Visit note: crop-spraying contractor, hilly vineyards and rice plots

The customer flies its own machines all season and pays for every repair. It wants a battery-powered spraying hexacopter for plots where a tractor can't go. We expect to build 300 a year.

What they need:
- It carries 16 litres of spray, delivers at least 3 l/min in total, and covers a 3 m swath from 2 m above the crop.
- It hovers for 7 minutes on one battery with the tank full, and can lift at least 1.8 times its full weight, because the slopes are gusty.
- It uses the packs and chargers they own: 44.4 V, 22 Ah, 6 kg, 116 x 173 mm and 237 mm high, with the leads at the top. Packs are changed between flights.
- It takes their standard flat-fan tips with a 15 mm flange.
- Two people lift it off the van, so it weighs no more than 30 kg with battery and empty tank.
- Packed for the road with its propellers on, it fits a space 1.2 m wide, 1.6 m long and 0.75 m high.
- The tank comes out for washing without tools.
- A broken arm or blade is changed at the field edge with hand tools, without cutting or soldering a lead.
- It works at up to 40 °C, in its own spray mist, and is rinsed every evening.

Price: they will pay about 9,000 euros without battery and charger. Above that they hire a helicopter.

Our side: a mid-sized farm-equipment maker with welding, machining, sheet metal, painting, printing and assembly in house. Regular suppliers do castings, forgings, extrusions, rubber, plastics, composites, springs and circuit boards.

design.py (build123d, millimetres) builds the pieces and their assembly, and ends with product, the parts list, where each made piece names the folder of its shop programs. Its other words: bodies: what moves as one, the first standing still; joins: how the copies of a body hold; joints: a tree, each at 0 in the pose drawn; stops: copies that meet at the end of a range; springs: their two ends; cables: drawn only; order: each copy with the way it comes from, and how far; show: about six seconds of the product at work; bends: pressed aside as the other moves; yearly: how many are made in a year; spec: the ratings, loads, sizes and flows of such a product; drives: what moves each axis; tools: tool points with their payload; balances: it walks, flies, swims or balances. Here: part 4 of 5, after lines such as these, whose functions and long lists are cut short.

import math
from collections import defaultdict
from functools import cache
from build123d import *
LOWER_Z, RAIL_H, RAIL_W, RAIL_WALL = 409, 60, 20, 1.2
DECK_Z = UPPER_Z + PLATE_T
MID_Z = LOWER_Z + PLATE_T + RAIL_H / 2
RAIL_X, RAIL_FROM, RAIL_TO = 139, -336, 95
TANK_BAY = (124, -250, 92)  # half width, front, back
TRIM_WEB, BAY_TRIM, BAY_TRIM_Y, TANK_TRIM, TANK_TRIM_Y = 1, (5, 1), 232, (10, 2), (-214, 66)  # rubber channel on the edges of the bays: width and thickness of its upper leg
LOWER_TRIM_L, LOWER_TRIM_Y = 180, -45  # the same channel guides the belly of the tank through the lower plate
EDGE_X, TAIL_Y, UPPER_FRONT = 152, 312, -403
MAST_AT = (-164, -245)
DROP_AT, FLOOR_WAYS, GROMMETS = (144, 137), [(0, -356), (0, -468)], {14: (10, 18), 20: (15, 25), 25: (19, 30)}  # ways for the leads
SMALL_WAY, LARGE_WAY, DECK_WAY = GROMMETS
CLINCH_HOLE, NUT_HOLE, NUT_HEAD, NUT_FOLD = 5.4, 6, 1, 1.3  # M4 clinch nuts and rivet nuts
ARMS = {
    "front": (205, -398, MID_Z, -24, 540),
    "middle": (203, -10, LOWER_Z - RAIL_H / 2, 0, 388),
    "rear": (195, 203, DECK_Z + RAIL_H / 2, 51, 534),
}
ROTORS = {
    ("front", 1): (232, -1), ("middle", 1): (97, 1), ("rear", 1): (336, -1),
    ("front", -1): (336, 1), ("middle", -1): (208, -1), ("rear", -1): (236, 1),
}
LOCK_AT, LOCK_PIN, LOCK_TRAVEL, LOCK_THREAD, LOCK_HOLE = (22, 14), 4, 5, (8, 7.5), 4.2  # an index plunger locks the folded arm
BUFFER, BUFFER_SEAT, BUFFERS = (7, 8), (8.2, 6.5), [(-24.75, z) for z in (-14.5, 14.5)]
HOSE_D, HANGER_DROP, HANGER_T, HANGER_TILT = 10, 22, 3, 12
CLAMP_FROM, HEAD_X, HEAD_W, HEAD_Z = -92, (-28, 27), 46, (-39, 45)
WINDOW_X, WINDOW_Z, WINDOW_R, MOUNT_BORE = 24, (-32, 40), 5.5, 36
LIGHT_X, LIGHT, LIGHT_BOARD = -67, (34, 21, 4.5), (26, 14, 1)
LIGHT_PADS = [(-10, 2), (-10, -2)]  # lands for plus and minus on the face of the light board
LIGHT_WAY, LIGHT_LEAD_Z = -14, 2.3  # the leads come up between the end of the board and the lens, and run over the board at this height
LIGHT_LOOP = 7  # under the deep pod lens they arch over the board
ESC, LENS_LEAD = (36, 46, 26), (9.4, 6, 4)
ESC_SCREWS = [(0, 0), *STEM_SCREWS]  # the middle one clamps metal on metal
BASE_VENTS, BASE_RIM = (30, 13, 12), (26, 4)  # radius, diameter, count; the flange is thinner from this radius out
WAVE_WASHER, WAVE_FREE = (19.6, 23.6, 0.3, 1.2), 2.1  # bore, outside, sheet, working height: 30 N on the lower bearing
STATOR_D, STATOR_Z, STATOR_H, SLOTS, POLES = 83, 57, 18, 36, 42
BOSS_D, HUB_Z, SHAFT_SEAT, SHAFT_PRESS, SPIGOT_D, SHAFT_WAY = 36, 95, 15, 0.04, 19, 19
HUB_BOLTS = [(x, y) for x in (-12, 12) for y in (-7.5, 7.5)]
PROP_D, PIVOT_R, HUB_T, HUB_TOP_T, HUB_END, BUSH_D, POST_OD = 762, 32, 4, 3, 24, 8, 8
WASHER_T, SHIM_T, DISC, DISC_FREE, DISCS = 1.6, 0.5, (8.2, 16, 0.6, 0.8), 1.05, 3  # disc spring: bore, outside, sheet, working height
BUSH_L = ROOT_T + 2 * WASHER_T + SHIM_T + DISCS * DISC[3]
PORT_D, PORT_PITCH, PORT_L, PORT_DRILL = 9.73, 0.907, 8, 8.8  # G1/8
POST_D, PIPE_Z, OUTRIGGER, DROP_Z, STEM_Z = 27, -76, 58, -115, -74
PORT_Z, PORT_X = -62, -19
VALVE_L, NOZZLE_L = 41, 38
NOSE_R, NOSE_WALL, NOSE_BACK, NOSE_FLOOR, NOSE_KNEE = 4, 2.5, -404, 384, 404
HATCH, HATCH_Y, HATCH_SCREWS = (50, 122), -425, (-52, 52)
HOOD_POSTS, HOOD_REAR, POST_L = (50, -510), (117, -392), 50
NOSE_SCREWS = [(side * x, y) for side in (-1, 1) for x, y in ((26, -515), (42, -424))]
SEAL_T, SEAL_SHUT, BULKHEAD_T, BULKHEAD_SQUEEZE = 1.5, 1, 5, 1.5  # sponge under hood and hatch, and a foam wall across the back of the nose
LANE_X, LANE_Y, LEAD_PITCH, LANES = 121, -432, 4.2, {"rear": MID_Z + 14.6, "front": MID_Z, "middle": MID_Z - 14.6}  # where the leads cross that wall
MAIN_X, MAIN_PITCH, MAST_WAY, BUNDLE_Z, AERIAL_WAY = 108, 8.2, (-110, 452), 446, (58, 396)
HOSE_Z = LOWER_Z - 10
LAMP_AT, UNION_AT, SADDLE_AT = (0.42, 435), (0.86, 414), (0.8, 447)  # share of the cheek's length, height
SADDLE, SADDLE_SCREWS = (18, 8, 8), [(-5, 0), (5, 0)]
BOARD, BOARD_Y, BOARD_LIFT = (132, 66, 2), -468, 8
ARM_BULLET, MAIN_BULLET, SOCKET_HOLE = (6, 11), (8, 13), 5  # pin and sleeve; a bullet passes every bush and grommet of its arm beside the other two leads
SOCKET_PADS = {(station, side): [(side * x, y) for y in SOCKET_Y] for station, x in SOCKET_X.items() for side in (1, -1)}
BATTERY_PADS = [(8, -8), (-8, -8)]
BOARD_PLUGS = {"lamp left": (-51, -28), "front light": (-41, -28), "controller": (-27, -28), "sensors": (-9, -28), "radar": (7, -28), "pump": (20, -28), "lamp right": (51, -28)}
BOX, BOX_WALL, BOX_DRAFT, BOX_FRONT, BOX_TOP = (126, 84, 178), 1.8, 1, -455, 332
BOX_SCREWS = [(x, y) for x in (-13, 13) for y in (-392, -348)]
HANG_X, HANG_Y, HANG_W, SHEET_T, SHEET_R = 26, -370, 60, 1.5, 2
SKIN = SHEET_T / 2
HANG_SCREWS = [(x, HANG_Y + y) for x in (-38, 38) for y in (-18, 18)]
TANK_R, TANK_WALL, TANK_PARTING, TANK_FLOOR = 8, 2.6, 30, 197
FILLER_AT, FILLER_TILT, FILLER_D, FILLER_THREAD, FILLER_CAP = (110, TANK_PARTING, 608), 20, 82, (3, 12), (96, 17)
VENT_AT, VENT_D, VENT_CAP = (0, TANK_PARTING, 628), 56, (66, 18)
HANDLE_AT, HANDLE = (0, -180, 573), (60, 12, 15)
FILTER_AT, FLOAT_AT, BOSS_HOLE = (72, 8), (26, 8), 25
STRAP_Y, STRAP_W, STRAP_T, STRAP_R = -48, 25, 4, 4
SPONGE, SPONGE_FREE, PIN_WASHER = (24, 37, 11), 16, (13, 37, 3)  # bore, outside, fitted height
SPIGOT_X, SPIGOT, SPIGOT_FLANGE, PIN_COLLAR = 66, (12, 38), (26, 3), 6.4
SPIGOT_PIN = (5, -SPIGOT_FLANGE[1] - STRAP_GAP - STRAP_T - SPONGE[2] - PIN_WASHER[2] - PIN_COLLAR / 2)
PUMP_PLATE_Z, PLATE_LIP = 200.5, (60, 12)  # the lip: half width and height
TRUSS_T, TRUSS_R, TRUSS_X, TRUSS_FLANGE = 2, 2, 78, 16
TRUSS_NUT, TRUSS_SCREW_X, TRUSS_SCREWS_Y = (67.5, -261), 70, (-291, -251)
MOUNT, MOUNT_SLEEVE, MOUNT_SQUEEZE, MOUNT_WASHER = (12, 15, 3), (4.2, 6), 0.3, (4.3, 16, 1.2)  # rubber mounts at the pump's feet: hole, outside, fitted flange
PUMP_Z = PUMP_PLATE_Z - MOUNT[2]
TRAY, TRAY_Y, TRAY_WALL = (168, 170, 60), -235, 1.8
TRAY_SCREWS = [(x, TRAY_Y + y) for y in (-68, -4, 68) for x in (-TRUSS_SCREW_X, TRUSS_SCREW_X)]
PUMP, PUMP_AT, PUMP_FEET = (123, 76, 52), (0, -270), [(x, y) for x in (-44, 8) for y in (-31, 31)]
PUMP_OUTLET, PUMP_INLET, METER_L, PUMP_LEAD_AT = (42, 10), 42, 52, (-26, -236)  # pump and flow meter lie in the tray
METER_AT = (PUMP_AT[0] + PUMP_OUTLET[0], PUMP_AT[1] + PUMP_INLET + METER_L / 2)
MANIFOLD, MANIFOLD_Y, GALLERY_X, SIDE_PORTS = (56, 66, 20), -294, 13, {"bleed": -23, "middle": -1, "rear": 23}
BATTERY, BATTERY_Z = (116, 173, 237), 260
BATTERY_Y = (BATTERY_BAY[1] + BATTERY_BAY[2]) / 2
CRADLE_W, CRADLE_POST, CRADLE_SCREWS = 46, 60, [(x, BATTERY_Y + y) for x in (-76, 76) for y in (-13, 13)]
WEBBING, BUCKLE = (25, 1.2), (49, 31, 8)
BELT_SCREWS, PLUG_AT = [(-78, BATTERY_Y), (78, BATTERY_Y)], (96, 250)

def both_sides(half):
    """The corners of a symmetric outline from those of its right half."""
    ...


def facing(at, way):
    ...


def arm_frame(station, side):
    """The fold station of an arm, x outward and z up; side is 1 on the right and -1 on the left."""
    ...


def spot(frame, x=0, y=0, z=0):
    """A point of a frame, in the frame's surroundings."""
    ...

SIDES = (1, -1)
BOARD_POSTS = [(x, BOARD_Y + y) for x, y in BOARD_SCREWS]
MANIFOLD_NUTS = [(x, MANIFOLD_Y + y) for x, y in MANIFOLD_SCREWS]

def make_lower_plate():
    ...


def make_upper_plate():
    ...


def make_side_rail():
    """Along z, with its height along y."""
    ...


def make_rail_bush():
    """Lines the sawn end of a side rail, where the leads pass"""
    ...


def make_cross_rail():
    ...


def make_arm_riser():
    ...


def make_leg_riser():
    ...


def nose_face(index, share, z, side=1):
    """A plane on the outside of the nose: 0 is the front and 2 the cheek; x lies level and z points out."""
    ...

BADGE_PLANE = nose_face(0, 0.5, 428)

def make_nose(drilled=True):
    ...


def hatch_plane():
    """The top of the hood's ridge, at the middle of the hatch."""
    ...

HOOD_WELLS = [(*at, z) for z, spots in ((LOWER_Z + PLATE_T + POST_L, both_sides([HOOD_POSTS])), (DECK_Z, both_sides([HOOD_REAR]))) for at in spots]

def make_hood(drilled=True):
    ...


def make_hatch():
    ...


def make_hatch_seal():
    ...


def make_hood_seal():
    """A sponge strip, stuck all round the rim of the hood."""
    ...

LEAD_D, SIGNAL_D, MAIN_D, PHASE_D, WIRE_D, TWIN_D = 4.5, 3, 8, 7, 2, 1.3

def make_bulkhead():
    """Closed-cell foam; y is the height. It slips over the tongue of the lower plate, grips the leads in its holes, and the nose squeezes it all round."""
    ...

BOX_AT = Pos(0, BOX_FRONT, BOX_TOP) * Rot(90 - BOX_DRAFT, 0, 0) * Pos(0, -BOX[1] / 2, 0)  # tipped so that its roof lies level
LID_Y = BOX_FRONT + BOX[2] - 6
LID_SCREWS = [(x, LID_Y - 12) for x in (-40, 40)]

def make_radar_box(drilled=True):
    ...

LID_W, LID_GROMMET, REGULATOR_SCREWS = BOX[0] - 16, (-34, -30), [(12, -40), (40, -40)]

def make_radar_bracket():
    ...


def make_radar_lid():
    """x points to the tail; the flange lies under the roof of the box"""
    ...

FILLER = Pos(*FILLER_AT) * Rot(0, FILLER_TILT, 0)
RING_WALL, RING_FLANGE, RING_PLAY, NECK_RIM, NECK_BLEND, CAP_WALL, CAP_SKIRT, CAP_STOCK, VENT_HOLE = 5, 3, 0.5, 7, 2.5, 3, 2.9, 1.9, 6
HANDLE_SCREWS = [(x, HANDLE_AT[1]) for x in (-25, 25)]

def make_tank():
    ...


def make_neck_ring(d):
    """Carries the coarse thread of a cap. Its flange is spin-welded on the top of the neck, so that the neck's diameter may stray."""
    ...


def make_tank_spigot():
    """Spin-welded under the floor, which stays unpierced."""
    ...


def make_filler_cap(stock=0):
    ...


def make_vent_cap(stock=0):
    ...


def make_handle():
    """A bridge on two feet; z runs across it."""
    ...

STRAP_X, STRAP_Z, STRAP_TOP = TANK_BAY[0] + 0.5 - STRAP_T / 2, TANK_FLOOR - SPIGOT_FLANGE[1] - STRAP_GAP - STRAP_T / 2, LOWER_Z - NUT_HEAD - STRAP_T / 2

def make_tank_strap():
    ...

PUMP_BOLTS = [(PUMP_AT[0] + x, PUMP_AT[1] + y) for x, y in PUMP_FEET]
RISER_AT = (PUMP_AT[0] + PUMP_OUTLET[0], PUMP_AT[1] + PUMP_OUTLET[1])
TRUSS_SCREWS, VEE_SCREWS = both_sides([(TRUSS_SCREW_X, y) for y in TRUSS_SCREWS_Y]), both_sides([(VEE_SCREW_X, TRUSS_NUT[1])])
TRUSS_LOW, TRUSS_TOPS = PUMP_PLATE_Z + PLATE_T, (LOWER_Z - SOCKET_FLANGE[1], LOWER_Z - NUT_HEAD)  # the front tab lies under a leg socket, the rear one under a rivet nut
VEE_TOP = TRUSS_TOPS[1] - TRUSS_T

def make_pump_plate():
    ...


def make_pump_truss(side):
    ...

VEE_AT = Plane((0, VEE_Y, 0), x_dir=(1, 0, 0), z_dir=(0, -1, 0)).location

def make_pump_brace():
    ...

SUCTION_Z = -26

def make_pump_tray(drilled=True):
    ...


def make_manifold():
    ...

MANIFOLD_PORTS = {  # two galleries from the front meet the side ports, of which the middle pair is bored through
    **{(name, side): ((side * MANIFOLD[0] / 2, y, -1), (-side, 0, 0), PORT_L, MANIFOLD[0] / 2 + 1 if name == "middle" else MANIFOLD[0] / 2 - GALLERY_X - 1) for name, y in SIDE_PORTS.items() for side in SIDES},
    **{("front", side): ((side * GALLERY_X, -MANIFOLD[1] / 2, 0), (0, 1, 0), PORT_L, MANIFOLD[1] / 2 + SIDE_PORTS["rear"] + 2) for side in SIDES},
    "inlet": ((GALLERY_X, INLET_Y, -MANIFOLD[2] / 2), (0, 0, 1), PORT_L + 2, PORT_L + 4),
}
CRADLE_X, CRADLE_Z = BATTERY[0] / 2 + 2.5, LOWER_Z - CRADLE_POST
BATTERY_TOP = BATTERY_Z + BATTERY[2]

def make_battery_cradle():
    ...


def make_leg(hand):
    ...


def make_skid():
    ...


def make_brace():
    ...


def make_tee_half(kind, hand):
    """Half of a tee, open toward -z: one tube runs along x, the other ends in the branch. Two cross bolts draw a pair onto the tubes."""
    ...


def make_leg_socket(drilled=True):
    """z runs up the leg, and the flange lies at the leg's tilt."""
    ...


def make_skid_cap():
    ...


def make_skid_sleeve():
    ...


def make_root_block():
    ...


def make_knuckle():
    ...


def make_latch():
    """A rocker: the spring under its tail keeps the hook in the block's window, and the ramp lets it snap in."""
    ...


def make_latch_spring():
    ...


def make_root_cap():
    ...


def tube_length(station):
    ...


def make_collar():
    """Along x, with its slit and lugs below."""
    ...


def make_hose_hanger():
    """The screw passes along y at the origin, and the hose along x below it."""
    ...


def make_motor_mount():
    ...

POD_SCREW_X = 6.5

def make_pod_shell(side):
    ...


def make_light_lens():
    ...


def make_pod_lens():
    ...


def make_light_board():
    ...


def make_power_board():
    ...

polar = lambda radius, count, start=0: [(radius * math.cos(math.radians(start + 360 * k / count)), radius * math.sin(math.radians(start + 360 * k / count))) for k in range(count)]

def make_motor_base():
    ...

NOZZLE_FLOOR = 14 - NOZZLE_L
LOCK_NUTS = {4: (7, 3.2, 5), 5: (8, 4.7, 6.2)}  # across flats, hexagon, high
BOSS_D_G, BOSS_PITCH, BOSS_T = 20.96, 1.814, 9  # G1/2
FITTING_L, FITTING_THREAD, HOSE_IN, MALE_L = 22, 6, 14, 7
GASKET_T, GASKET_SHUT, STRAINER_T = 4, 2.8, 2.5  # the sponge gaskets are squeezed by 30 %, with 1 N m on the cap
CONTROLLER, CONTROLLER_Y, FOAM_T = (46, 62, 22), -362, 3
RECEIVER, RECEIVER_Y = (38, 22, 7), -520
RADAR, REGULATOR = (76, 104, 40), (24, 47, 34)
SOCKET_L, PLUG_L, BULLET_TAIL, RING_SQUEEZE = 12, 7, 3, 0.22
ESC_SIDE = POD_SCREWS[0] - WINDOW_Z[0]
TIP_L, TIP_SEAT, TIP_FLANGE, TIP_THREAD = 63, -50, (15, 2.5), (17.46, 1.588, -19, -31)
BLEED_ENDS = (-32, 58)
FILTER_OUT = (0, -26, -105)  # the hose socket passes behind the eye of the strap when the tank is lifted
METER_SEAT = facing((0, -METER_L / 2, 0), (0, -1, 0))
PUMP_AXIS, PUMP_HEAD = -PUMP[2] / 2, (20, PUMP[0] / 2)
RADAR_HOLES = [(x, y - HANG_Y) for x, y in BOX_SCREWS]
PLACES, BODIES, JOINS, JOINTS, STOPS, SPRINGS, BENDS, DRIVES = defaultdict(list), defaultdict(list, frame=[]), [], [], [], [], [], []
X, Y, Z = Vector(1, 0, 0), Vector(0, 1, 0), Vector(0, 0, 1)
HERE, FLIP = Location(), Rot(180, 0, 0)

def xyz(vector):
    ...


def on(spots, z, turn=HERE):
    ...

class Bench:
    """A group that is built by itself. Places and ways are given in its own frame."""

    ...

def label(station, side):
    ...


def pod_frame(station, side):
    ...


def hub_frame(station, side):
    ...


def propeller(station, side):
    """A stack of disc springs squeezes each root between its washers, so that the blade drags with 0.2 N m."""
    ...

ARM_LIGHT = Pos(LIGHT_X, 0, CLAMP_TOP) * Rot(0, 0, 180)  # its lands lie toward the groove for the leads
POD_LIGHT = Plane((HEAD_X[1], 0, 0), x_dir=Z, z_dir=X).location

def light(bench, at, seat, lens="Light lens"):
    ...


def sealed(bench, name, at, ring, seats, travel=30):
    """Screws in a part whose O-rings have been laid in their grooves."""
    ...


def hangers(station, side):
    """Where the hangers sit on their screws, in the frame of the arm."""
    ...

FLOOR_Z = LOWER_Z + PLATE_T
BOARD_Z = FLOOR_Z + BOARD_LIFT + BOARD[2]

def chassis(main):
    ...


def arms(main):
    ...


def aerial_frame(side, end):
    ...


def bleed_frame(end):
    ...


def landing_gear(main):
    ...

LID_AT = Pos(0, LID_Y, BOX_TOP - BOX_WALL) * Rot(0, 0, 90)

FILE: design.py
def electronics(main, lower, upper):
    main.put("Bulkhead", Pos(0, UPPER_FRONT, 0) * Rot(90, 0, 0), -Y, 150, glue=lower)
    for name, spots, screw in (("Board standoff", BOARD_POSTS, "Button screw M3x5"), ("Hood post", both_sides([HOOD_POSTS]), "Button screw M4x8")):
        main.put(name, on(spots, FLOOR_Z))
        main.put(screw, on(spots, LOWER_Z, FLIP))
    bench = Bench()
    board = bench.put("Power board", Pos(0, BOARD_Y, BOARD_Z - BOARD[2]))
    # Plus has its socket on the board and minus its plug, so that no lead fits the wrong pole
    poles = [(kind, halves, Pos(x, BOARD_Y + y, BOARD_Z)) for kind, pairs in (("Arm", SOCKET_PADS.values()), ("Main", [BATTERY_PADS])) for pair in pairs
             for (x, y), halves in zip(pair, (("socket", "plug"), ("plug", "socket")))]
    fixed = [bench.put(f"{kind} {halves[0]}", at, solder=board) for kind, halves, at in poles]
    main.add("power board", bench, Z, 90)
    main.put("Button screw M3x5", on(BOARD_POSTS, BOARD_Z))
    for (kind, halves, at), mate in zip(poles, fixed):
        main.put(f"{kind} {halves[1]}", at * Pos(0, 0, SOCKET_L + PLUG_L) * FLIP, Z, 15, press=mate)
    main.put("Receiver", Pos(0, RECEIVER_Y, FLOOR_Z), glue=lower)
    foam = main.put("Foam pad", Pos(0, CONTROLLER_Y, DECK_Z), glue=upper)
    main.put("Flight controller", Pos(0, CONTROLLER_Y, DECK_Z + FOAM_T), glue=foam)


def radar(main, upper):
    box, lid = Bench(), Bench(LID_AT)
    box.put("Radar box", BOX_AT)
    box.put("Radar", Pos(0, HANG_Y, BOX_TOP - BOX_WALL), Y, BOX[2])
    for side in SIDES:
        bench = Bench()
        bracket = bench.put("Radar bracket", Pos(0, HANG_Y, 0) * Rot(0, 0, 90 - 90 * side))
        bench.put("Clinch nut", on([at for at in HANG_SCREWS if at[0] * side > 0], LOWER_Z - SHEET_T, FLIP), press=bracket)
        box.add(label("radar bracket", side), bench, Z, 20)
    box.put("Button screw M4x12", on(BOX_SCREWS, BOX_TOP + SHEET_T), travel=100)
    sheet = lid.put("Radar lid")
    lid.put("Small grommet", facing((SKIN, *LID_GROMMET), X), snap=sheet)
    lid.put("Clinch nut", on([(y - LID_Y, x) for x, y in LID_SCREWS], -SHEET_T, FLIP), travel=10, press=sheet)
    lid.put("Regulator", way=-X)
    lid.put("Button screw M3x8", [facing((SKIN, *at), X) for at in REGULATOR_SCREWS])
    box.add("radar lid", lid, Y, 60)
    box.put("Button screw M4x8", on(LID_SCREWS, BOX_TOP))
    main.add("radar box", box, [-Z * 32, -Y * 250])
    main.put("Button screw M4x8", on(HANG_SCREWS, FLOOR_Z), travel=80)
    main.put("Hole plug", on(HANG_SCREWS, DECK_Z), snap=upper)


MANIFOLD_AT = Pos(0, MANIFOLD_Y, LOWER_Z - MANIFOLD[2] / 2)
FILTER_FRAME = Pos(*FILTER_AT, TANK_FLOOR - BOSS_T)


def tank(main, seats):
    """It rests on the trims over the side rails, and is filled in place. For cleaning it is drained, hose and lead are unplugged and the pin is drawn;
    then it lifts out level, with one hand on the handle and the other in the rear grip, and is laid on its side."""
    bench, sponge_at = Bench(), Pos(SPIGOT_X, STRAP_Y, STRAP_Z - STRAP_T / 2) * FLIP
    strap = bench.put("Tank strap", Pos(0, STRAP_Y, 0))
    sponge = bench.put("Sponge ring", sponge_at, glue=strap)
    bench.put("Pin washer", sponge_at * Pos(0, 0, SPONGE[2]), glue=sponge)
    main.add("tank strap", bench, -Z, 250)
    main.put("Button screw M4x14", on(both_sides([(RAIL_X, STRAP_Y)]), STRAP_TOP - STRAP_T / 2, FLIP))  # M4x16 would reach the leads in the rail
    bench = Bench()
    shell = bench.put("Tank")
    bench.put("Sealed rivet nut", on(HANDLE_SCREWS, HANDLE_AT[2]), travel=60, crimp=shell)
    bench.put("Tank boss", on([FILTER_AT, FLOAT_AT], TANK_FLOOR), -Z, weld=shell)
    spigot = bench.put("Tank spigot", Pos(SPIGOT_X, STRAP_Y, TANK_FLOOR), -Z, weld=shell)
    for name, at in (("Filter", FILTER_FRAME), ("Float switch", Pos(*FLOAT_AT, TANK_FLOOR - BOSS_T))):
        sealed(bench, name, at, "Boss ring", [at], 70)
    bench.put("Handle", Pos(*HANDLE_AT) * Pos(0, 0, NUT_HEAD) * Rot(90, 0, 0), Z, 60)
    bench.put("Button screw M4x16", on(HANDLE_SCREWS, HANDLE_AT[2] + NUT_HEAD + 3), travel=60)
    ring = bench.put("Filler ring", FILLER, weld=shell)
    bench.put("Vent ring", Pos(*VENT_AT), weld=shell)
    vent = Bench(Pos(*VENT_AT) * Pos(0, 0, GASKET_SHUT))
    lid = vent.put("Vent cap")
    vent.put("Vent gasket", Pos(0, 0, -GASKET_T), -Z, press=lid)
    vent.put("Vent valve", snap=lid)
    bench.add("vent cap", vent, Z, 40)
    bench.put("Strainer", FILLER, travel=70, rests=ring)
    cap = Bench(FILLER * Pos(0, 0, GASKET_SHUT), "filler cap")
    lid = cap.put("Filler cap")
    cap.put("Cap gasket", Pos(0, 0, -GASKET_T), -Z, press=lid)
    bench.add("filler cap", cap, Plane(FILLER).z_dir, 40)
    JOINTS.append({"name": "filler cap", "type": "screw", "on": "frame", "moves": "filler cap", "at": xyz(FILLER.position), "axis": cap.way(Z), "pitch": FILLER_THREAD[0], "range": [0, 1440], "comes_out": True})
    main.add("tank", bench, Z, 430)
    JOINS.extend([shell, seat, "rests"] for seat in seats)
    main.put("Detent pin", Plane((SPIGOT_X + SPIGOT[0] / 2, STRAP_Y, TANK_FLOOR + SPIGOT_PIN[1]), x_dir=Y, z_dir=X).location, travel=25, snap=spigot)


def manifold(main):
    bench = Bench(MANIFOLD_AT)
    bench.put("Manifold")
    for at, way, *_ in MANIFOLD_PORTS.values():
        bench.put("Hose fitting", facing(at, -Vector(way)))
    main.add("manifold", bench, -Z, 220)
    main.put("Button screw M4x25", on(MANIFOLD_NUTS, LOWER_Z - MANIFOLD[2], FLIP), travel=35)


def pump(main):
    bench, vee = Bench(), Bench()
    plate = bench.put("Pump plate", Pos(0, 0, PUMP_PLATE_Z))
    bench.put("Clinch nut", on(TRAY_SCREWS[4:], TRUSS_LOW), press=plate)
    bench.put("Small grommet", Pos(*PUMP_LEAD_AT, TRUSS_LOW), snap=plate)
    bench.put("Pump mount", on(PUMP_BOLTS, TRUSS_LOW), snap=plate)
    bench.put("Mount sleeve", on(PUMP_BOLTS, PUMP_Z))
    brace = vee.put("Pump brace", VEE_AT)
    vee.put("Clinch nut", on(VEE_SCREWS, TRUSS_LOW + TRUSS_T), press=brace)
    bench.add("pump brace", vee, Z, 30)
    bench.put("Button screw M4x8", on(VEE_SCREWS, PUMP_PLATE_Z, FLIP))
    unit = [bench.place("Pump", Pos(*PUMP_AT, PUMP_Z)), bench.place("Pump shaft", Pos(*PUMP_AT, PUMP_Z), "pump")]
    bench.step(unit, -Z, 40)
    bench.put("Mount washer", on(PUMP_BOLTS, TRUSS_LOW + MOUNT[2]))
    bench.put("Button screw M4x16", on(PUMP_BOLTS, TRUSS_LOW + MOUNT[2] + MOUNT_WASHER[2]))
    meter = Pos(*METER_AT, PUMP_Z + SUCTION_Z)
    sealed(bench, "Flow meter", meter, "Port ring", [meter * METER_SEAT])
    bench.hinge("pump", "frame", (*PUMP_AT, PUMP_Z + PUMP_AXIS), X)
    DRIVES.append({"joint": "pump", "by": unit, "rated": 0.19, "peak": 0.4, "speed": 3000 * 6})
    main.add("pump", bench, [Y * 110, -Z * 260])
    main.put("Button screw M4x16", on(both_sides([TRUSS_NUT]), VEE_TOP - TRUSS_T, FLIP))
    main.put("Button screw M4x8", on(TRUSS_SCREWS, PUMP_PLATE_Z, FLIP), travel=70)
    main.put("Pump tray", Pos(0, TRAY_Y, PUMP_PLATE_Z), -Z, 80)
    main.put("Button screw M4x8", on(TRAY_SCREWS, PUMP_PLATE_Z - TRAY_WALL, FLIP), travel=80)


def nose(main):
    bench = Bench()
    shell = bench.put("Nose")
    light(bench, BADGE_PLANE.location, shell)
    for side in SIDES:
        at = nose_face(2, *LAMP_AT, side).location
        bench.step([bench.place("Side lamp", at), bench.place("Side lamp glass", at)], Plane(at).z_dir, 30)
        bench.put("Thin nut M8", at * Pos(0, 0, -NOSE_WALL) * FLIP, travel=15)
        bench.put("Hose boot", nose_face(2, *UNION_AT, side).location, snap=shell)
        at = nose_face(2, *SADDLE_AT, side).location
        bench.put("Lead saddle", at * Pos(0, 0, -NOSE_WALL), -Plane(at).z_dir, 15)
        bench.put("Tapping screw", [at * Pos(*screw) for screw in SADDLE_SCREWS])
    main.add("nose", bench, [-Z * 4, -Y * 200])
    main.put("Button screw M4x8", on(NOSE_SCREWS, LOWER_Z - NOSE_WALL, FLIP), travel=36)


def hood(main):
    bench, ledge = Bench(), hatch_plane().location * Pos(0, 0, -NOSE_WALL)
    shell = bench.put("Hood")
    bench.put("Hood seal", way=-Z, glue=shell)
    bench.put("Hatch seal", ledge, glue=shell)
    main.add("hood", bench, Z, 80)
    main.put("Button screw M4x8", [Pos(x, y, z + 2) for x, y, z in HOOD_WELLS])
    top = ledge * Pos(0, 0, SEAL_SHUT + NOSE_WALL)
    main.put("Hatch", top)
    main.put("Tapping screw", [top * Pos(0, y) for y in HATCH_SCREWS])


def battery(main, socket):
    main.put("Cradle post", on(CRADLE_SCREWS, LOWER_Z, FLIP), travel=15)
    main.put("Battery cradle", Pos(0, BATTERY_Y, 0), [-Z * 5, Y * 200])
    main.put("Button screw M4x8", on(CRADLE_SCREWS, CRADLE_Z - SHEET_T, FLIP))
    main.put("Battery", Pos(0, BATTERY_Y, BATTERY_Z), travel=220)
    main.put("Battery belt", Pos(0, BATTERY_Y, 0), travel=60)
    main.put("Button screw M4x8", on(BELT_SCREWS, DECK_Z + WEBBING[1]))
    main.put("Battery plug", Pos(*PLUG_AT, DECK_Z), press=socket)


def build():
    main = Bench()
    lower, upper, socket, seats = chassis(main)
    arms(main)
    landing_gear(main)
    electronics(main, lower, upper)
    manifold(main)
    nose(main)
    radar(main, upper)
    hood(main)
    pump(main)
    tank(main, seats)
    battery(main, socket)
    for station, side in ROTORS:
        main.add(f"{label(station, side)} propeller", propeller(station, side), Z, 30)
        main.put("Button screw M4x30", [hub_frame(station, side) * at for at in on(HUB_BOLTS, HUB_Z + HUB_T + BUSH_L + HUB_TOP_T)], body=f"{label(station, side)} rotor")
    return main.steps


ORDER = build()


# Cables and hoses: each is given by its corners, which are rounded to a little over three diameters.
# The ties that hold them to the frame, the braided sleeves at the folds, and the small plugs at the bought units are left out

CABLES = []
RED, DARK, HOSE = "red rubber", "black rubber", "#3c3e41 plastic"
PLUG_TOP = BOARD_Z + SOCKET_L + PLUG_L + BULLET_TAIL
CONTROLLER_FRONT, CONTROLLER_Z = CONTROLLER_Y - CONTROLLER[1] / 2, DECK_Z + FOAM_T + 8


def cable(d, finish, corners):
    """Corners are points of the frame, or pairs of a body and a point."""
    bodies, points = zip(*[(c[0], Vector(c[1])) if isinstance(c[0], str) else ("frame", Vector(c)) for c in [c if isinstance(c, tuple) else tuple(c) for c in corners]])
    legs = [b - a for a, b in zip(points, points[1:])]
    through = [[bodies[0], xyz(points[0]), xyz(legs[0].normalized())]]
    for body, corner, before, after in zip(bodies[1:], points[1:], legs, legs[1:]):
        reach = 3.1 * d * math.tan(math.radians(before.get_angle(after)) / 2)
        ends = [(corner - before.normalized() * reach, before), (corner + after.normalized() * reach, after)] if reach > 0.5 else [(corner, after)]
        through += [[body, xyz(at), xyz(way.normalized())] for at, way in ends]
    CABLES.append({"d": d, "finish": finish, "through": [*through, [bodies[-1], xyz(points[-1]), xyz(legs[-1].normalized())]]})


def twin(corners, ends=([], [])):
    """A red and a black wire, side by side; each may have last corners of its own."""
    for side, finish, end in zip(SIDES, (RED, DARK), ends):
        apart = Vector(0.5, 0.5, 0.5) * side
        cable(TWIN_D, finish, [(c[0], c[1] + apart) if isinstance(c, tuple) else c + apart for c in corners] + end)


def to_lands(body, board, way):
    """The last corners of the plus and the minus lead of a light board; the way to a land is given in the frame of the board."""
    return [[(body, spot(board, *at)) for at in way(*land)] for land in LIGHT_PADS]


def board_plug(name):
    x, y = BOARD_PLUGS[name]
    return Vector(x, BOARD_Y + y, BOARD_Z + 7)

def arm_harness(station, side):
    """Two power leads and a signal lead, side by side, from the nose through rail, fold and tube to the motor controller."""
    name, frame, length = f"{label(station, side)} arm", arm_frame(station, side), ARMS[station][4]
    ahead, across = Plane(frame).x_dir, Plane(frame).y_dir
    z = LANES[station]
    rail = [((side * LANE_X, -396, z), Z), ((side * RAIL_X, -362, z), Z)]
    inside = [((side * LANE_X, LANE_Y, z), Z)] + {
        "front": [((side * LANE_X, -391, z), Z)],
        "middle": [*rail, ((side * RAIL_X, ARMS[station][1], z), Z + Y), ((side * RAIL_X, ARMS[station][1], ARMS[station][2]), Y)],
        "rear": [*rail, ((side * RAIL_X, RAIL_TO + 9, z), Z), ((side * DROP_AT[0], DROP_AT[1], z - 8), Z - ahead), ((side * DROP_AT[0], DROP_AT[1], ARMS[station][2]), Z - ahead)],
    }[station] + [(spot(frame, -26), Z)]
    coil = [(spot(frame, 75 + 20 * k, *at), ahead * 1.3) for k, at in enumerate(polar(15, 4) * 2)]  # two loose turns pay out 45 mm as the arm folds
    slack = [(spot(frame, 50), Z), *coil, (spot(frame, 245), across)]
    end = [(spot(frame, length - 60, 0, 10), across), (spot(frame, length, 0, 10), across), (spot(frame, length, 0, WINDOW_Z[0] + ESC[2]), across)]
    plus = 1 if station == "middle" else -1  # the two pairs in a rail lie opposite ways up, so that their fields cancel at the compass
    for k, d, finish in ((plus, LEAD_D, RED), (0, SIGNAL_D, DARK), (-plus, LEAD_D, DARK)):
        run = [Vector(at) + spread * k * LEAD_PITCH for at, spread in inside] + [(name, at + spread * k * LEAD_PITCH) for at, spread in slack + end]
        if k:
            x, y = SOCKET_PADS[station, side][finish == DARK]
            start = [(x, BOARD_Y + y, PLUG_TOP), (x, BOARD_Y + y, PLUG_TOP + 27)]
        else:
            pin = side * (4 + 6 * list(ARMS)[::-1].index(station))
            start = [(pin, CONTROLLER_FRONT, CONTROLLER_Z), (pin, LANE_Y, CONTROLLER_Z), (pin, LANE_Y, z)]
        cable(d, finish, start + run)
    top, pod_at = WINDOW_Z[0] + ESC[2], lambda *points: [(name, spot(pod_frame(station, side), *p)) for p in points]
    cable(PHASE_D, DARK, pod_at((6, 15, top), (6, 15, 4), (0, BASE_VENTS[0], 30), (0, BASE_VENTS[0], STATOR_Z - 3.5)))
    from_groove = lambda x, y: [*[(LIGHT_WAY + along, y / 2, up * LIGHT_LEAD_Z) for along, up in ((-7, -1), (-2.2, -1), (0.8, 1))], (x, y, LIGHT_LEAD_Z)]
    from_above = lambda x, y: [(x, y, LIGHT_LOOP), (x, y, LIGHT_BOARD[2])]
    twin(pod_at((-12, -18, top), (-12, -18, 2), (-14, -27, 18), (-32.5, -27, 28), (-32.5, 0, 28)), to_lands(name, pod_frame(station, side) * ARM_LIGHT, from_groove))
    twin(pod_at((14, LENS_LEAD[0], top), (14, LENS_LEAD[0], LENS_LEAD[1]), (HEAD_X[1] + LIGHT_LOOP, *LENS_LEAD[:2])), to_lands(name, pod_frame(station, side) * POD_LIGHT, from_above))


def mouth(port):
    """Where a hose sits in a fitting of the manifold, and a point straight out from it."""
    at, way, *_ = MANIFOLD_PORTS[port]
    return [spot(MANIFOLD_AT, *at) - Vector(way) * out for out in (FITTING_L - HOSE_IN, FITTING_L + 22)]


def arm_hose(station, side):
    name, frame = f"{label(station, side)} arm", arm_frame(station, side)
    boot = nose_face(2, *UNION_AT, side).location
    inner, outer = side * (TANK_BAY[0] + 6.5), side * (RAIL_X + 4)  # under the side rail, clear of the tank's way out
    port = mouth((station, side))
    body_side = {
        "front": [(side * GALLERY_X, -447, HOSE_Z), (side * 66, -449, 398), spot(boot, z=-16), spot(boot, z=30), (side * 172, -480, 396), (side * 192, -380, 366)],
        "middle": [(outer, port[0].Y, HOSE_Z), (outer, -130, HOSE_Z - 2), (side * 166, -44, 334), (side * 215, 26, 320)],
        "rear": [(inner, port[0].Y, HOSE_Z), (inner, 60, HOSE_Z - 3), (side * 146, 112, 390), (side * 146, 244, 392), (side * 180, 286, 480)],
    }[station]
    rings = [spot(frame * hanger, along, 0, -HANGER_DROP) for hanger in hangers(station, side) for along in (-15, 15)]
    inlet = [spot(pod_frame(station, side), PORT_X - out, 0, PORT_Z if station == "rear" else PIPE_Z) for out in (FITTING_L + 9, FITTING_L - HOSE_IN)]
    behind = [spot(frame, ARMS[station][4] - 170, side * 40, -6)] * (station == "rear")
    cable(HOSE_D, HOSE, port + body_side + [(name, at) for at in rings + behind + inlet])


def plumbing():
    outlet = spot(FILTER_FRAME, *FILTER_OUT)
    suction = Vector(*METER_AT, PUMP_Z + SUCTION_Z) + Y * METER_L / 2
    cable(HOSE_D, HOSE, [outlet + Y * 12, outlet - Y * 22, suction + Y * 56, suction - Y * 12])
    cable(HOSE_D, HOSE, [(*RISER_AT, PUMP_Z + 4), (*RISER_AT, 234), (18, -268, 280), *mouth("inlet")[::-1]])
    front, rear = spot(bleed_frame(-1), 0, 0, BLEED_ENDS[1] - 14), spot(bleed_frame(1), 0, 0, BLEED_ENDS[0])
    cable(HOSE_D, HOSE, [*mouth(("bleed", -1)), (-100, -304, 384), (-112, -285, 340), (-104, -285, front.Z + 6), front + Vector(6, 40, 0), front + Vector(2, 13.8, 0)])
    cable(HOSE_D, HOSE, [*mouth(("bleed", 1)), (100, -310, 392), (131, -272, 378), (131, -150, 362), (131, 80, 362), (100, 130, 344), (110, 186, 286), rear + Z * 40, rear])


def down_to(end, k):
    """One of six leads in a bundle: from the nose between the plates, and down through the lower one above the radar box."""
    (x, up), y = polar(4.2, 6)[k], FLOOR_WAYS[0][1]
    return [(x, -440, BUNDLE_Z + up), (x, y + up, BUNDLE_Z + up), (x, y + up, 366 + up), (x - 12, -262, 356 + up), *end]


def wiring():
    for k, finish, (pad_x, pad_y) in zip(SIDES, (RED, DARK), BATTERY_PADS):  # down the right rail, far from the compass in the antenna post
        (x, y), apart = PLUG_AT, k * MAIN_PITCH / 2
        arch, z = BATTERY_TOP + 36, MID_Z + apart
        cable(MAIN_D, finish, [(x - 52, y + apart, BATTERY_TOP), (x - 52, y + apart, arch), (x, y + apart, arch), (x, y + apart, DECK_Z + 34)])
        cable(MAIN_D, finish, [(x, y - 12, z), (x, y - 32, z), (RAIL_X - 10, 190, z), (RAIL_X - 3, 150, z), (RAIL_X, RAIL_TO + 20, z), (RAIL_X, -358, z), (MAIN_X, -394, z), (MAIN_X, -440, z),
                               (56, -462, 464 + apart), (pad_x, BOARD_Y + pad_y, PLUG_TOP + 30), (pad_x, BOARD_Y + pad_y, PLUG_TOP)])
    rise = lambda name, z=446: [board_plug(name), Vector(board_plug(name).X, board_plug(name).Y, z)]
    sense = lambda x, up: [(x, CONTROLLER_FRONT, CONTROLLER_Z + 8), (x, -428, CONTROLLER_Z + 8), (x, -428, BUNDLE_Z + up)]
    into_tray = lambda dx, z: [(PUMP_LEAD_AT[0] + dx, -264, 234), (PUMP_LEAD_AT[0] + dx, PUMP_LEAD_AT[1], 214), (PUMP_LEAD_AT[0] + dx, PUMP_LEAD_AT[1], z)]
    to_pump = lambda dx: [*into_tray(dx, 187), (PUMP_LEAD_AT[0] + dx, PUMP_AT[1] + 23.5, 177)]
    cable(4, DARK, rise("pump") + down_to(to_pump(0), 1))
    signal = lambda end, k: sense(*polar(4.2, 6)[k]) + down_to(end, k)[1:]
    cable(WIRE_D, DARK, signal(to_pump(-3.2), 2))
    cable(SIGNAL_D, DARK, signal([*into_tray(3.4, 173), (METER_AT[0] - 15, METER_AT[1], 173)], 0))
    cable(SIGNAL_D, DARK, signal([(-56, -272, 234), (-98, -272, 226), (-104, -200, 192), (-60, -20, 164), (*FLOAT_AT, 164), (*FLOAT_AT, TANK_FLOOR - BOSS_T - 9)], 3))
    into_box = lambda dy, depth: [spot(LID_AT, along, LID_GROMMET[0] + dy, LID_GROMMET[1]) for along in (20, -depth)]
    cable(SIGNAL_D, RED, rise("radar") + down_to([*into_box(1.6, 14), spot(LID_AT, -14, 3, LID_GROMMET[1])], 4))
    cable(SIGNAL_D, DARK, signal(into_box(-1.6, 35), 5))
    cable(SIGNAL_D, DARK, [spot(LID_AT, -SKIN - REGULATOR[0], 14, -32), spot(LID_AT, -35, 14, -32)])
    cable(4, DARK, rise("controller", 468) + [(12, -430, CONTROLLER_Z + 8), (12, CONTROLLER_FRONT, CONTROLLER_Z + 8)])
    cable(SIGNAL_D, DARK, rise("sensors", 468) + [(-9, -430, CONTROLLER_Z + 8), (-9, CONTROLLER_FRONT, CONTROLLER_Z + 8)])
    cable(SIGNAL_D, DARK, [(8, RECEIVER_Y, FLOOR_Z + RECEIVER[2]), (8, RECEIVER_Y, 458), (17, -430, CONTROLLER_Z + 8), (17, CONTROLLER_FRONT, CONTROLLER_Z + 8)])
    from_behind = lambda x, y: [(LIGHT_WAY - 1, y / 3, -16), (LIGHT_WAY - 1, y / 3, LIGHT_LEAD_Z), (x, y, LIGHT_LEAD_Z)]
    twin(rise("front light", 438), to_lands("frame", BADGE_PLANE.location, from_behind))
    for side in SIDES:
        lamp = nose_face(2, *LAMP_AT, side).location
        twin([*rise(label("lamp", side), LAMP_AT[1]), spot(lamp, z=-18), spot(lamp, z=-9)])
    cable(SIGNAL_D, DARK, [(*MAST_AT, DECK_Z - 8), (*MAST_AT, 450), (-156, -348, 450), (-128, -366, 452), *[(MAST_WAY[0], y, MAST_WAY[1]) for y in (-396, -428)], (-14, -428, 452),
                           (-14, -428, CONTROLLER_Z + 8), (-14, CONTROLLER_FRONT, CONTROLLER_Z + 8)])
    for (side, end), way in (((-1, -1), [(-120, -392, 360), (-80, -390, 380)]), ((1, 1), [(131, 120, 352), (131, -270, 352), (58, -322, 372)])):
        x, wall = 3 * side, [(side * AERIAL_WAY[0], y, AERIAL_WAY[1]) for y in (-394, -436)]
        cable(SIGNAL_D, DARK, [spot(aerial_frame(side, end), 15, 0, 2.5 * -end), spot(aerial_frame(side, end), 15, 0, 30 * -end), *way, *wall, (x, BOARD_Y, 392), (x, BOARD_Y, 415), (x, RECEIVER_Y + RECEIVER[1] / 2, 415)])


for rotor in ROTORS:
    arm_harness(*rotor)
    arm_hose(*rotor)
plumbing()
wiring()


def made(folder, material, finish, **more):
    return {"folder": folder, "material": material, "finish": finish, **more}


def bought(name, material, finish, grams, *threads, **more):
    return {"bought": name, "material": material, "finish": finish, "grams": grams, **({"threads": list(threads)} if threads else {}), **more}


def thread(d, start, end, male=False, pitch=None):
    """A thread between two points, or between two heights on the z axis."""
    ends = [xyz(at) if isinstance(at, (tuple, Vector)) else [0, 0, at] for at in (start, end)]
    return {"male": male, "d": d, "pitch": pitch or {3: 0.5, 4: 0.7, 5: 0.8, 8: 1, 26: 1, PORT_D: PORT_PITCH, BOSS_D_G: BOSS_PITCH}[d], "from": ends[0], "to": ends[1]}


def tapped(d, spots, start, end):
    return [thread(d, (x, y, start), (x, y, end)) for x, y in spots]


AL60, AL70, AL50, NYLON = "aluminium 6061-T6", "aluminium 7075-T6", "aluminium 5052-H32", "PA6-GF30"
ANODISED, BLACK, ORANGE = "#17181a anodised", "#17181a plastic", "#ff6a14 plastic"
MOTOR_UNIT = "frameless outrunner motor 8318, 100 rpm/V, 44 V 80 A, 36 slots, 42 poles"
PUMP_UNIT = "brushless motor 44 V 60 W with controller and diaphragm pump head, 5 l/min, 3.5 bar, IP67"
LOCK_UNIT = "index plunger M8x1, short thread with locking patch, pin 4, travel 5, spring 6 to 14 N, stainless"
TRIMS = {"Battery trim": (BATTERY[0] - 10, BAY_TRIM), "Bay trim": (LOWER_TRIM_L, BAY_TRIM), "Tank trim": (TANK_TRIM_Y[1] - TANK_TRIM_Y[0], TANK_TRIM)}

PIECES = {
    "Lower plate": made("lower_plate", AL70, ANODISED),
    "Upper plate": made("upper_plate", AL70, ANODISED),
    "Side rail": made("side_rail", AL60, ANODISED),
    "Rail bush": made("rail_bush", "PC-ABS", BLACK),
    "Cross rail": made("cross_rail", AL60, ANODISED),
    "Arm riser": made("arm_riser", AL60, ANODISED),
    "Leg riser": made("leg_riser", AL60, ANODISED),
    "Nose": made("nose", "PC-ABS", BLACK),
    "Hood": made("hood", "PC-ABS", "#8d9094 plastic"),
    "Hatch": made("hatch", "PC-ABS", "#8d9094 plastic"),
    "Bulkhead": made("bulkhead", "foam", "black rubber"),  # closed-cell EPDM
    "Radar box": made("radar_box", "PC-ABS", BLACK),
    "Radar bracket": made("radar_bracket", AL50, ANODISED),
    "Radar lid": made("radar_lid", AL50, ANODISED),
    "Tank": made("tank", "HDPE", "#e6e6e8 plastic"),
    "Filler ring": made("filler_ring", "HDPE", "#e6e6e8 plastic", threads=[thread(FILLER_D, 0, -FILLER_THREAD[1], True, FILLER_THREAD[0])]),
    "Vent ring": made("vent_ring", "HDPE", "#e6e6e8 plastic", threads=[thread(VENT_D, 0, -FILLER_THREAD[1], True, FILLER_THREAD[0])]),
    "Filler cap": made("filler_cap", "PP", BLACK, threads=[thread(FILLER_D, CAP_WALL - FILLER_CAP[1], -1, pitch=FILLER_THREAD[0])]),
    "Vent cap": made("vent_cap", "PP", "#26282a plastic", threads=[thread(VENT_D, CAP_WALL - VENT_CAP[1], -1, pitch=FILLER_THREAD[0])]),
    "Handle": made("handle", NYLON, BLACK),
    "Tank strap": made("tank_strap", AL50, ANODISED),
    "Tank spigot": made("tank_spigot", "HDPE", "#e6e6e8 plastic"),
    "Pump truss A": made("pump_truss_a", AL50, ANODISED),
    "Pump truss B": made("pump_truss_b", AL50, ANODISED),
    "Pump brace": made("pump_brace", AL50, ANODISED),
    "Pump plate": made("pump_plate", AL50, ANODISED),
    "Pump tray": made("pump_tray", "PC-ABS", "#222325 plastic"),
    "Manifold": made("manifold", "acetal (POM)", BLACK),
    "Battery cradle": made("battery_cradle", AL50, ANODISED),
    "Leg A": made("leg_a", AL60, ANODISED),
    "Leg B": made("leg_b", AL60, ANODISED),
    "Skid": made("skid", AL60, ANODISED),
    "Brace": made("brace", AL60, ANODISED),
    "Skid tee A": made("skid_tee_a", NYLON, BLACK),
    "Skid tee B": made("skid_tee_b", NYLON, BLACK),
    "Brace tee A": made("brace_tee_a", NYLON, BLACK),
    "Brace tee B": made("brace_tee_b", NYLON, BLACK),
    "Leg socket": made("leg_socket", NYLON, BLACK),
    "Skid cap": made("skid_cap", "rubber EPDM", "black rubber"),
    "Skid sleeve": made("skid_sleeve", "rubber EPDM", "black rubber"),
    "Root block": made("root_block", AL70, ANODISED),
    "Knuckle": made("knuckle", AL70, ANODISED),
    "Latch": made("latch", AL70, ANODISED),
    "Latch spring": made("latch_spring", "stainless steel 304", "stainless steel"),
    "Root cap": made("root_cap", NYLON, BLACK),
    "Collar": made("collar", NYLON, BLACK),
    "Hose hanger": made("hose_hanger", NYLON, BLACK),
    "Motor mount": made("motor_mount", AL60, ANODISED),
    "Pod shell A": made("pod_shell_a", "PC-ABS", BLACK),
    "Pod shell B": made("pod_shell_b", "PC-ABS", BLACK),
    "Light lens": made("light_lens", "PC", ORANGE),
    "Pod lens": made("pod_lens", "PC", "#4a1c0c plastic"),
    "Light board": made("light_board", "FR4", "white plastic"),
    "Power board": made("power_board", "FR4", "green plastic"),
    "Motor base": made("motor_base", AL60, ANODISED),
    "Bearing spacer": made("bearing_spacer", AL60, "aluminium"),
    "Bell": made("bell", AL60, ANODISED),
    "Motor shaft": made("motor_shaft", "stainless steel 303", "stainless steel"),
    "Hub plate": made("hub_plate", AL70, ANODISED),
    "Hub cover": made("hub_cover", AL70, ANODISED),
    "Blade bush": made("blade_bush", "stainless steel 303", "stainless steel"),
    "Hub post": made("hub_post", AL70, ANODISED),
    "Anticlockwise blade": made("blade_anticlockwise", NYLON, "#3a3b3e plastic"),
    "Clockwise blade": made("blade_clockwise", NYLON, "#3a3b3e plastic"),
    "Nozzle bracket": made("nozzle_bracket", NYLON, BLACK),
    "Nozzle stem": made("nozzle_stem", NYLON, BLACK),
    "Nozzle body": made("nozzle_body", AL60, "#d08a3c anodised"),

    **{f"{station.capitalize()} arm tube": bought(f"carbon fibre tube 40 x 37 x {tube_length(station)}, cross-drilled at both ends in one jig", "carbon fibre", "#1b1b1d plastic", round(0.28 * tube_length(station))) for station in ARMS},
    "Stator": bought(MOTOR_UNIT, "copper", "copper", 280),
    "Magnet ring": bought(MOTOR_UNIT, "steel", "#17181a paint", 120),
    "Speed controller": bought("potted field-oriented motor controller 44 V 80 A, with 5 V light output", "aluminium", ANODISED, 80, *tapped(4, ESC_SCREWS, 0, 8),
                               *[thread(3, (POD_SCREW_X, side * ESC[1] / 2, ESC_SIDE), (POD_SCREW_X, side * (ESC[1] / 2 - 8), ESC_SIDE)) for side in SIDES]),
    "Bearing outer ring": {"bought": "BEARING 6901"},
    "Bearing inner ring": {"bought": "BEARING 6901"},
    "Shaft washer": bought("thick washer DIN 7349 M5, 5.3 x 15 x 2, zinc steel", "mild steel", "zinc steel", 2.4),
    "Blade washer": bought("ptfe washer M8, 8.4 x 16 x 1.6", "ptfe", "white plastic", 0.5),
    "Blade shim": bought("shim ring DIN 988, 8 x 14 x 0.5, stainless", "stainless steel 304", "stainless steel", 0.4),
    "Disc spring": bought(f"disc spring DIN 2093 B, 16 x 8.2 x 0.6, {DISC_FREE} high when free, 410 N, stainless", "stainless spring steel 301", "stainless steel", 0.7, flexible=True),
    "Wave washer": bought(f"wave spring washer for bearing 6901, 23.6 x 19.6 x 0.3, {WAVE_FREE} high when free, 30 N, stainless", "stainless spring steel 301", "stainless steel", 0.3, flexible=True),
    "Fold lock": bought(LOCK_UNIT, "stainless steel 303", "blackened steel", 4.5, thread(8, -1, -LOCK_THREAD[1], True)),
    "Fold lock plunger": bought(LOCK_UNIT, "stainless steel 303", BLACK, 4),
    "Fold buffer": bought(f"polyurethane buffer rod {BUFFER[0]} x {BUFFER[1]}, 90 Shore A", "rubber", "black rubber", 0.4),
    "Stop pin": {"bought": "ISO2338 3x10"},
    "Arm rivet": bought("sealed blind rivet 4 x 8, dome head, grip 3 to 5, black stainless", "stainless steel 304", "blackened steel", 1.3, set=True),
    "Fold bush": bought("wrapped composite bush 8 x 10 x 12", "mild steel strip with sintered bronze and PTFE lining", "tin-plated steel", 2.5),
    "Fold pin": {"bought": "ISO2338 8x60"},
    "Latch pin": {"bought": "ISO2338 4x40"},
    "Hose fitting": bought("push-in fitting G1/8 with captive O-ring, 10 mm tube, straight, 10 bar", "acetal", BLACK, 7, thread(PORT_D, 0, -FITTING_THREAD, True)),
    "Drip valve": bought("diaphragm anti-drip valve G1/8 with shut-off knob, opens at 0.7 bar", "polypropylene", BLACK, 18, thread(PORT_D, 0, MALE_L, True), thread(PORT_D, -VALVE_L, -VALVE_L - MALE_L, True)),
    "Tip holder": bought("nozzle holder G1/8 to 11/16-16", "polypropylene", BLACK, 6, thread(PORT_D, 0, MALE_L, True), thread(TIP_THREAD[0], *TIP_THREAD[2:], True, TIP_THREAD[1])),
    "Tip cap": bought("wing cap nut 11/16-16 for spray tips", "polypropylene", BLACK, 9, thread(TIP_THREAD[0], TIP_THREAD[2], TIP_THREAD[3] - 2, pitch=TIP_THREAD[1])),
    "Spray tip": bought("flat-fan spray tip 110-015 with a 15 mm flange", "acetal", BLACK, 1.5),
    "Port ring": bought("O-ring 10 x 1.5, FKM", "rubber FKM", "black rubber", 0.1),
    "Boss ring": bought("O-ring 22 x 2.5, FKM", "rubber FKM", "black rubber", 0.7),
    "Detent pin": bought("detent pin 5 x 12 with sprung ball and ring, stainless", "stainless steel 303", "stainless steel", 5.2),
    "Sponge ring": bought(f"closed-cell EPDM sponge ring {SPONGE[0]} x {SPONGE[1]}, {SPONGE_FREE} high when free", "foam", "black rubber", 1.5),
    "Pin washer": bought("plastic washer M12, 13 x 37 x 3, wide, nylon", "nylon", BLACK, 3.2),
    "Hood seal": bought("self-adhesive closed-cell EPDM sponge strip 2.5 x 1.5", "foam", "black rubber", 1),
    "Hatch seal": bought("self-adhesive closed-cell EPDM sponge strip 4 x 1.5", "foam", "black rubber", 0.5),
    "Hole plug": bought("blind grommet for a 12 mm hole, 1.5 mm panel", "rubber", "black rubber", 0.6, flexible=True),
    "Lead saddle": bought("nylon cable saddle for two 2.9 mm tapping screws", "nylon", BLACK, 1),
    **{name: bought(f"EPDM edge channel for a 1.5 mm panel, {leg[0]} wide, {length:g} long", "rubber EPDM", "black rubber", round(length * (4 + leg[0] * leg[1]) / 800, 1)) for name, (length, leg) in TRIMS.items()},
    "Bleed valve": bought("air bleed valve for 10 mm hose, with a clip for 20 mm tube", "acetal", BLACK, 28),
    "Hose boot": bought("rubber sleeve grommet for a 16.5 mm hole, 10 mm hose", "rubber EPDM", "black rubber", 4),
    "Tank boss": bought("spin-weld tank boss G1/2", "HDPE", "#e6e6e8 plastic", 6, thread(BOSS_D_G, -BOSS_T, TANK_WALL)),
    "Filter": bought("suction filter G1/2, 50 mesh, with shut-off valve and swivelling push-in elbow for 10 mm hose", "polypropylene", BLACK, 85, thread(BOSS_D_G, 0, 10, True)),
    "Float switch": bought("float switch G1/2, reed contact 5 V, with a sealed plug", "polypropylene", BLACK, 16, thread(BOSS_D_G, 0, 11, True)),
    "Strainer": bought("filler basket strainer, 58 mm neck", "polypropylene", "white plastic", 16),
    "Cap gasket": bought("closed-cell EPDM sponge gasket 70 x 82 x 4", "foam", "black rubber", 1),
    "Vent gasket": bought("closed-cell EPDM sponge gasket 44 x 56 x 4", "foam", "black rubber", 0.6),
    "Vent valve": bought("duckbill check valve for a 6 mm hole", "rubber EPDM", "black rubber", 0.3),
    "Pump": bought(PUMP_UNIT, "nylon", BLACK, 370, *tapped(4, PUMP_FEET, 0, -8), thread(PORT_D, (PUMP_OUTLET[0], PUMP_INLET, SUCTION_Z), (PUMP_OUTLET[0], PUMP_INLET - PORT_L, SUCTION_Z))),
    "Pump shaft": bought(PUMP_UNIT, "steel", "steel", 30),
    "Pump mount": bought("anti-vibration grommet for a 12 mm hole, 1.5 mm panel, 6 mm bore, 70 Shore A", "rubber EPDM", "black rubber", 1.3, flexible=True),
    "Mount sleeve": bought("aluminium spacer sleeve 4.2 x 6 x 7.5", "aluminium", "aluminium", 0.3),
    "Mount washer": bought("large or penny washer M4, 16 x 1.2, stainless", "stainless steel 304", "stainless steel", 1.7),
    "Flow meter": bought("turbine flow meter 0.3 to 6 l/min, 5 V", "acetal", BLACK, 45, thread(PORT_D, (0, -METER_L / 2, 0), (0, -METER_L / 2 - MALE_L, 0), True)),
    "Flight controller": bought("spraying flight controller with gyroscopes and barometer, 5 V 1.2 W, current-limited ports, a separate supply for its sensors, IP67", "aluminium", "dark grey paint", 70),
    "Foam pad": bought("self-adhesive damping foam 3 mm", "foam", "black rubber", 2),
    "Receiver": bought("radio receiver 2.4 GHz, 5 V 0.4 W", "ABS", BLACK, 14),
    "Antenna post": bought("satellite antenna with receiver and compass, 5 V 0.3 W, M8 stud", "ABS", BLACK, 35, thread(8, 0, -8, True)),
    "Front aerial": bought("whip antenna 2.4 GHz with a clip for 22 mm tube, swivelled", "ABS", BLACK, 14),
    "Rear aerial": bought("whip antenna 2.4 GHz with a clip for 22 mm tube, straight", "ABS", BLACK, 14),
    "Radar": bought("obstacle and height radar 24 GHz, 12 V 4 W", "ABS", BLACK, 190, *tapped(4, RADAR_HOLES, 0, -11)),
    "Regulator": bought("step-down regulator 15 to 60 V in, 12 V 6 A", "aluminium", ANODISED, 72, *[thread(3, (-SKIN, *at), (-10, *at)) for at in REGULATOR_SCREWS]),
    **{name: bought(f"rubber grommet for a {d} mm hole, {d} x {GROMMETS[d][0]}, 1.5 mm panel", "rubber", "black rubber", grams, flexible=True)
       for name, d, grams in (("Small grommet", SMALL_WAY, 0.9), ("Large grommet", LARGE_WAY, 1.9), ("Deck grommet", DECK_WAY, 2.4))},
    "Lead bush": bought("oval rubber edge bush for a 26 x 16 mm slot, 3 mm panel", "rubber EPDM", "black rubber", 0.8),
    "Side lamp": bought("amber LED lamp 5 V 0.5 W, M8 stud", "ABS", BLACK, 16, thread(8, 0, -9, True)),
    "Side lamp glass": bought("amber LED lamp 5 V 0.5 W, M8 stud", "PC", ORANGE, 1),
    **{f"{kind} {half}": bought(f"insulated {pin} mm bullet {half}, {rating}", "nylon", "yellow plastic", grams) for half in ("socket", "plug")
       for kind, pin, rating, grams in (("Arm", ARM_BULLET[0], "100 A", 3), ("Main", MAIN_BULLET[0], "200 A, 500 A peak", 6))},
    "Battery": bought("lithium battery pack 12S 44.4 V 22 Ah 25 C in a hard case, with protection board, fuse and thermistor", "ABS", "#202124 plastic", 6000),
    "Battery belt": bought("polyester webbing belt 25 mm with side-release buckle and two eyelets", "webbing", "black rubber", 13),
    "Battery socket": bought("anti-spark panel socket, 2 poles, 200 A, 500 A peak, M26", "nylon", BLACK, 36, thread(26, 0, -12, True)),
    "Socket nut": bought("panel nut M26x1", "nylon", BLACK, 2, thread(26, 0, 4)),
    "Battery plug": bought("anti-spark cable plug, 2 poles, 200 A, 500 A peak", "nylon", BLACK, 30),
    "Board standoff": bought("brass spacer pillar M3 x 8, tapped through", "brass", "brass", 1.4, thread(3, 0, 4), thread(3, 8, 4)),
    **{name: bought(f"hexagon standoff M4 x {length}, female-female, 7 across flats, aluminium", "aluminium", ANODISED, length / 10, thread(4, 0, 12), thread(4, length, length - 12))
       for name, length in (("Hood post", POST_L), ("Tail post", RAIL_H))},
    "Cradle post": bought("hexagon standoff M4 x 60, male-female, 7 across flats, aluminium", "aluminium", ANODISED, 6.7, thread(4, 0, -8, True), thread(4, CRADLE_POST, CRADLE_POST - 12)),
    "Blind rivet": bought("sealed blind rivet 4 x 8, dome head, black aluminium", "aluminium AlMg3.5", ANODISED, 0.7, set=True),
    "Rivet nut": bought("blind rivet nut M4, flat head, sheet 0.5-3, steel", "zinc steel", "zinc steel", 1.4, thread(4, -5.5, -10), set=True),
    "Sealed rivet nut": bought("closed-end blind rivet nut M4 with seal, stainless", "stainless steel 316", "stainless steel", 1.9, thread(4, -TANK_WALL - NUT_FOLD, -12.8), set=True),
    "Clinch nut": {"bought": "CLINCH M4", "material": "hardened stainless steel"},
    "Thin nut M8": {"bought": "ISO4035 M8x1"},  # ISO 8675 is its fine-pitch form
    "Tapping screw": {"bought": "TAPPING 2.9x9.5", "finish": "blackened steel"},
    **{f"Lock nut M{d}": {"bought": f"ISO10511 M{d}", "finish": "blackened steel"} for d in LOCK_NUTS},
    **{name: {"bought": f"{'ISO4762' if name[0] == 'C' else 'ISO7380'} {name.split()[-1]} with locking patch", "material": "stainless steel 304", "finish": "blackened steel"}
       for name in PLACES if " screw M" in name},
}

# The hoses join three passages: tank to filter, manifold to its outlets, and nozzle carrier to spray tip
NOZZLE_AT = pod_frame("front", 1)
FLOWS = [{"of": "water", "bar": bar, "in": xyz(start), "out": xyz(end)} for bar, start, end in (
    (0.1, spot(FILLER, z=-20), spot(FILTER_FRAME, *FILTER_OUT) + Y * 3),
    (3.5, mouth("inlet")[0], mouth(("front", -1))[0]),
    (3.5, spot(NOZZLE_AT, PORT_X - 10, 0, PIPE_Z), spot(NOZZLE_AT, OUTRIGGER, 0, DROP_Z - VALVE_L + NOZZLE_FLOOR - TIP_L + 6)))]
SPIN = {f"{label(*rotor)} rotor": 1 for rotor in ROTORS} | {"pump": 1}

if __name__ == "__main__":
    assembly = Compound(children=[
        *[at * make_lower_plate() for at in PLACES["Lower plate"]],  # Lower plate
        *[at * make_upper_plate() for at in PLACES["Upper plate"]],  # Upper plate
        *[at * make_side_rail() for at in PLACES["Side rail"]],  # Side rail
        *[at * make_rail_bush() for at in PLACES["Rail bush"]],  # Rail bush
        *[at * make_cross_rail() for at in PLACES["Cross rail"]],  # Cross rail
        *[at * make_arm_riser() for at in PLACES["Arm riser"]],  # Arm riser
        *[at * make_leg_riser() for at in PLACES["Leg riser"]],  # Leg riser
        *[at * make_nose() for at in PLACES["Nose"]],  # Nose
        *[at * make_hood() for at in PLACES["Hood"]],  # Hood
        *[at * make_hatch() for at in PLACES["Hatch"]],  # Hatch
        *[at * make_bulkhead() for at in PLACES["Bulkhead"]],  # Bulkhead
        *[at * make_hood_seal() for at in PLACES["Hood seal"]],  # Hood seal
        *[at * make_hatch_seal() for at in PLACES["Hatch seal"]],  # Hatch seal
        *[at * make_radar_box() for at in PLACES["Radar box"]],  # Radar box
        *[at * make_radar_bracket() for at in PLACES["Radar bracket"]],  # Radar bracket
        *[at * make_radar_lid() for at in PLACES["Radar lid"]],  # Radar lid
        *[at * make_tank() for at in PLACES["Tank"]],  # Tank
        *[at * make_neck_ring(FILLER_D) for at in PLACES["Filler ring"]],  # Filler ring
        *[at * make_neck_ring(VENT_D) for at in PLACES["Vent ring"]],  # Vent ring
        *[at * make_filler_cap() for at in PLACES["Filler cap"]],  # Filler cap
        *[at * make_vent_cap() for at in PLACES["Vent cap"]],  # Vent cap
        *[at * make_handle() for at in PLACES["Handle"]],  # Handle
        *[at * make_tank_strap() for at in PLACES["Tank strap"]],  # Tank strap
        *[at * make_tank_spigot() for at in PLACES["Tank spigot"]],  # Tank spigot
        *[at * make_pump_truss(1) for at in PLACES["Pump truss A"]],  # Pump truss A
        *[at * make_pump_truss(-1) for at in PLACES["Pump truss B"]],  # Pump truss B
        *[at * make_pump_brace() for at in PLACES["Pump brace"]],  # Pump brace
        *[at * make_pump_plate() for at in PLACES["Pump plate"]],  # Pump plate
        *[at * make_pump_tray() for at in PLACES["Pump tray"]],  # Pump tray
        *[at * make_manifold() for at in PLACES["Manifold"]],  # Manifold
        *[at * make_battery_cradle() for at in PLACES["Battery cradle"]],  # Battery cradle
        *[at * make_leg(1) for at in PLACES["Leg A"]],  # Leg A
        *[at * make_leg(-1) for at in PLACES["Leg B"]],  # Leg B
        *[at * make_skid() for at in PLACES["Skid"]],  # Skid
        *[at * make_brace() for at in PLACES["Brace"]],  # Brace
        *[at * make_tee_half("skid", 1) for at in PLACES["Skid tee A"]],  # Skid tee A
        *[at * make_tee_half("skid", -1) for at in PLACES["Skid tee B"]],  # Skid tee B
        *[at * make_tee_half("brace", 1) for at in PLACES["Brace tee A"]],  # Brace tee A
        *[at * make_tee_half("brace", -1) for at in PLACES["Brace tee B"]],  # Brace tee B
        *[at * make_leg_socket() for at in PLACES["Leg socket"]],  # Leg socket
        *[at * make_skid_cap() for at in PLACES["Skid cap"]],  # Skid cap
        *[at * make_skid_sleeve() for at in PLACES["Skid sleeve"]],  # Skid sleeve
        *[at * make_root_block() for at in PLACES["Root block"]],  # Root block

        *[at * make_knuckle() for at in PLACES["Knuckle"]],  # Knuckle
        *[at * make_latch() for at in PLACES["Latch"]],  # Latch
        *[at * make_latch_spring() for at in PLACES["Latch spring"]],  # Latch spring
        *[at * make_root_cap() for at in PLACES["Root cap"]],  # Root cap
        *[at * make_collar() for at in PLACES["Collar"]],  # Collar
        *[at * make_hose_hanger() for at in PLACES["Hose hanger"]],  # Hose hanger
        *[at * make_motor_mount() for at in PLACES["Motor mount"]],  # Motor mount
        *[at * make_pod_shell(1) for at in PLACES["Pod shell A"]],  # Pod shell A
        *[at * make_pod_shell(-1) for at in PLACES["Pod shell B"]],  # Pod shell B
        *[at * make_light_lens() for at in PLACES["Light lens"]],  # Light lens
        *[at * make_pod_lens() for at in PLACES["Pod lens"]],  # Pod lens
        *[at * make_light_board() for at in PLACES["Light board"]],  # Light board
        *[at * make_power_board() for at in PLACES["Power board"]],  # Power board
        *[at * make_motor_base() for at in PLACES["Motor base"]],  # Motor base
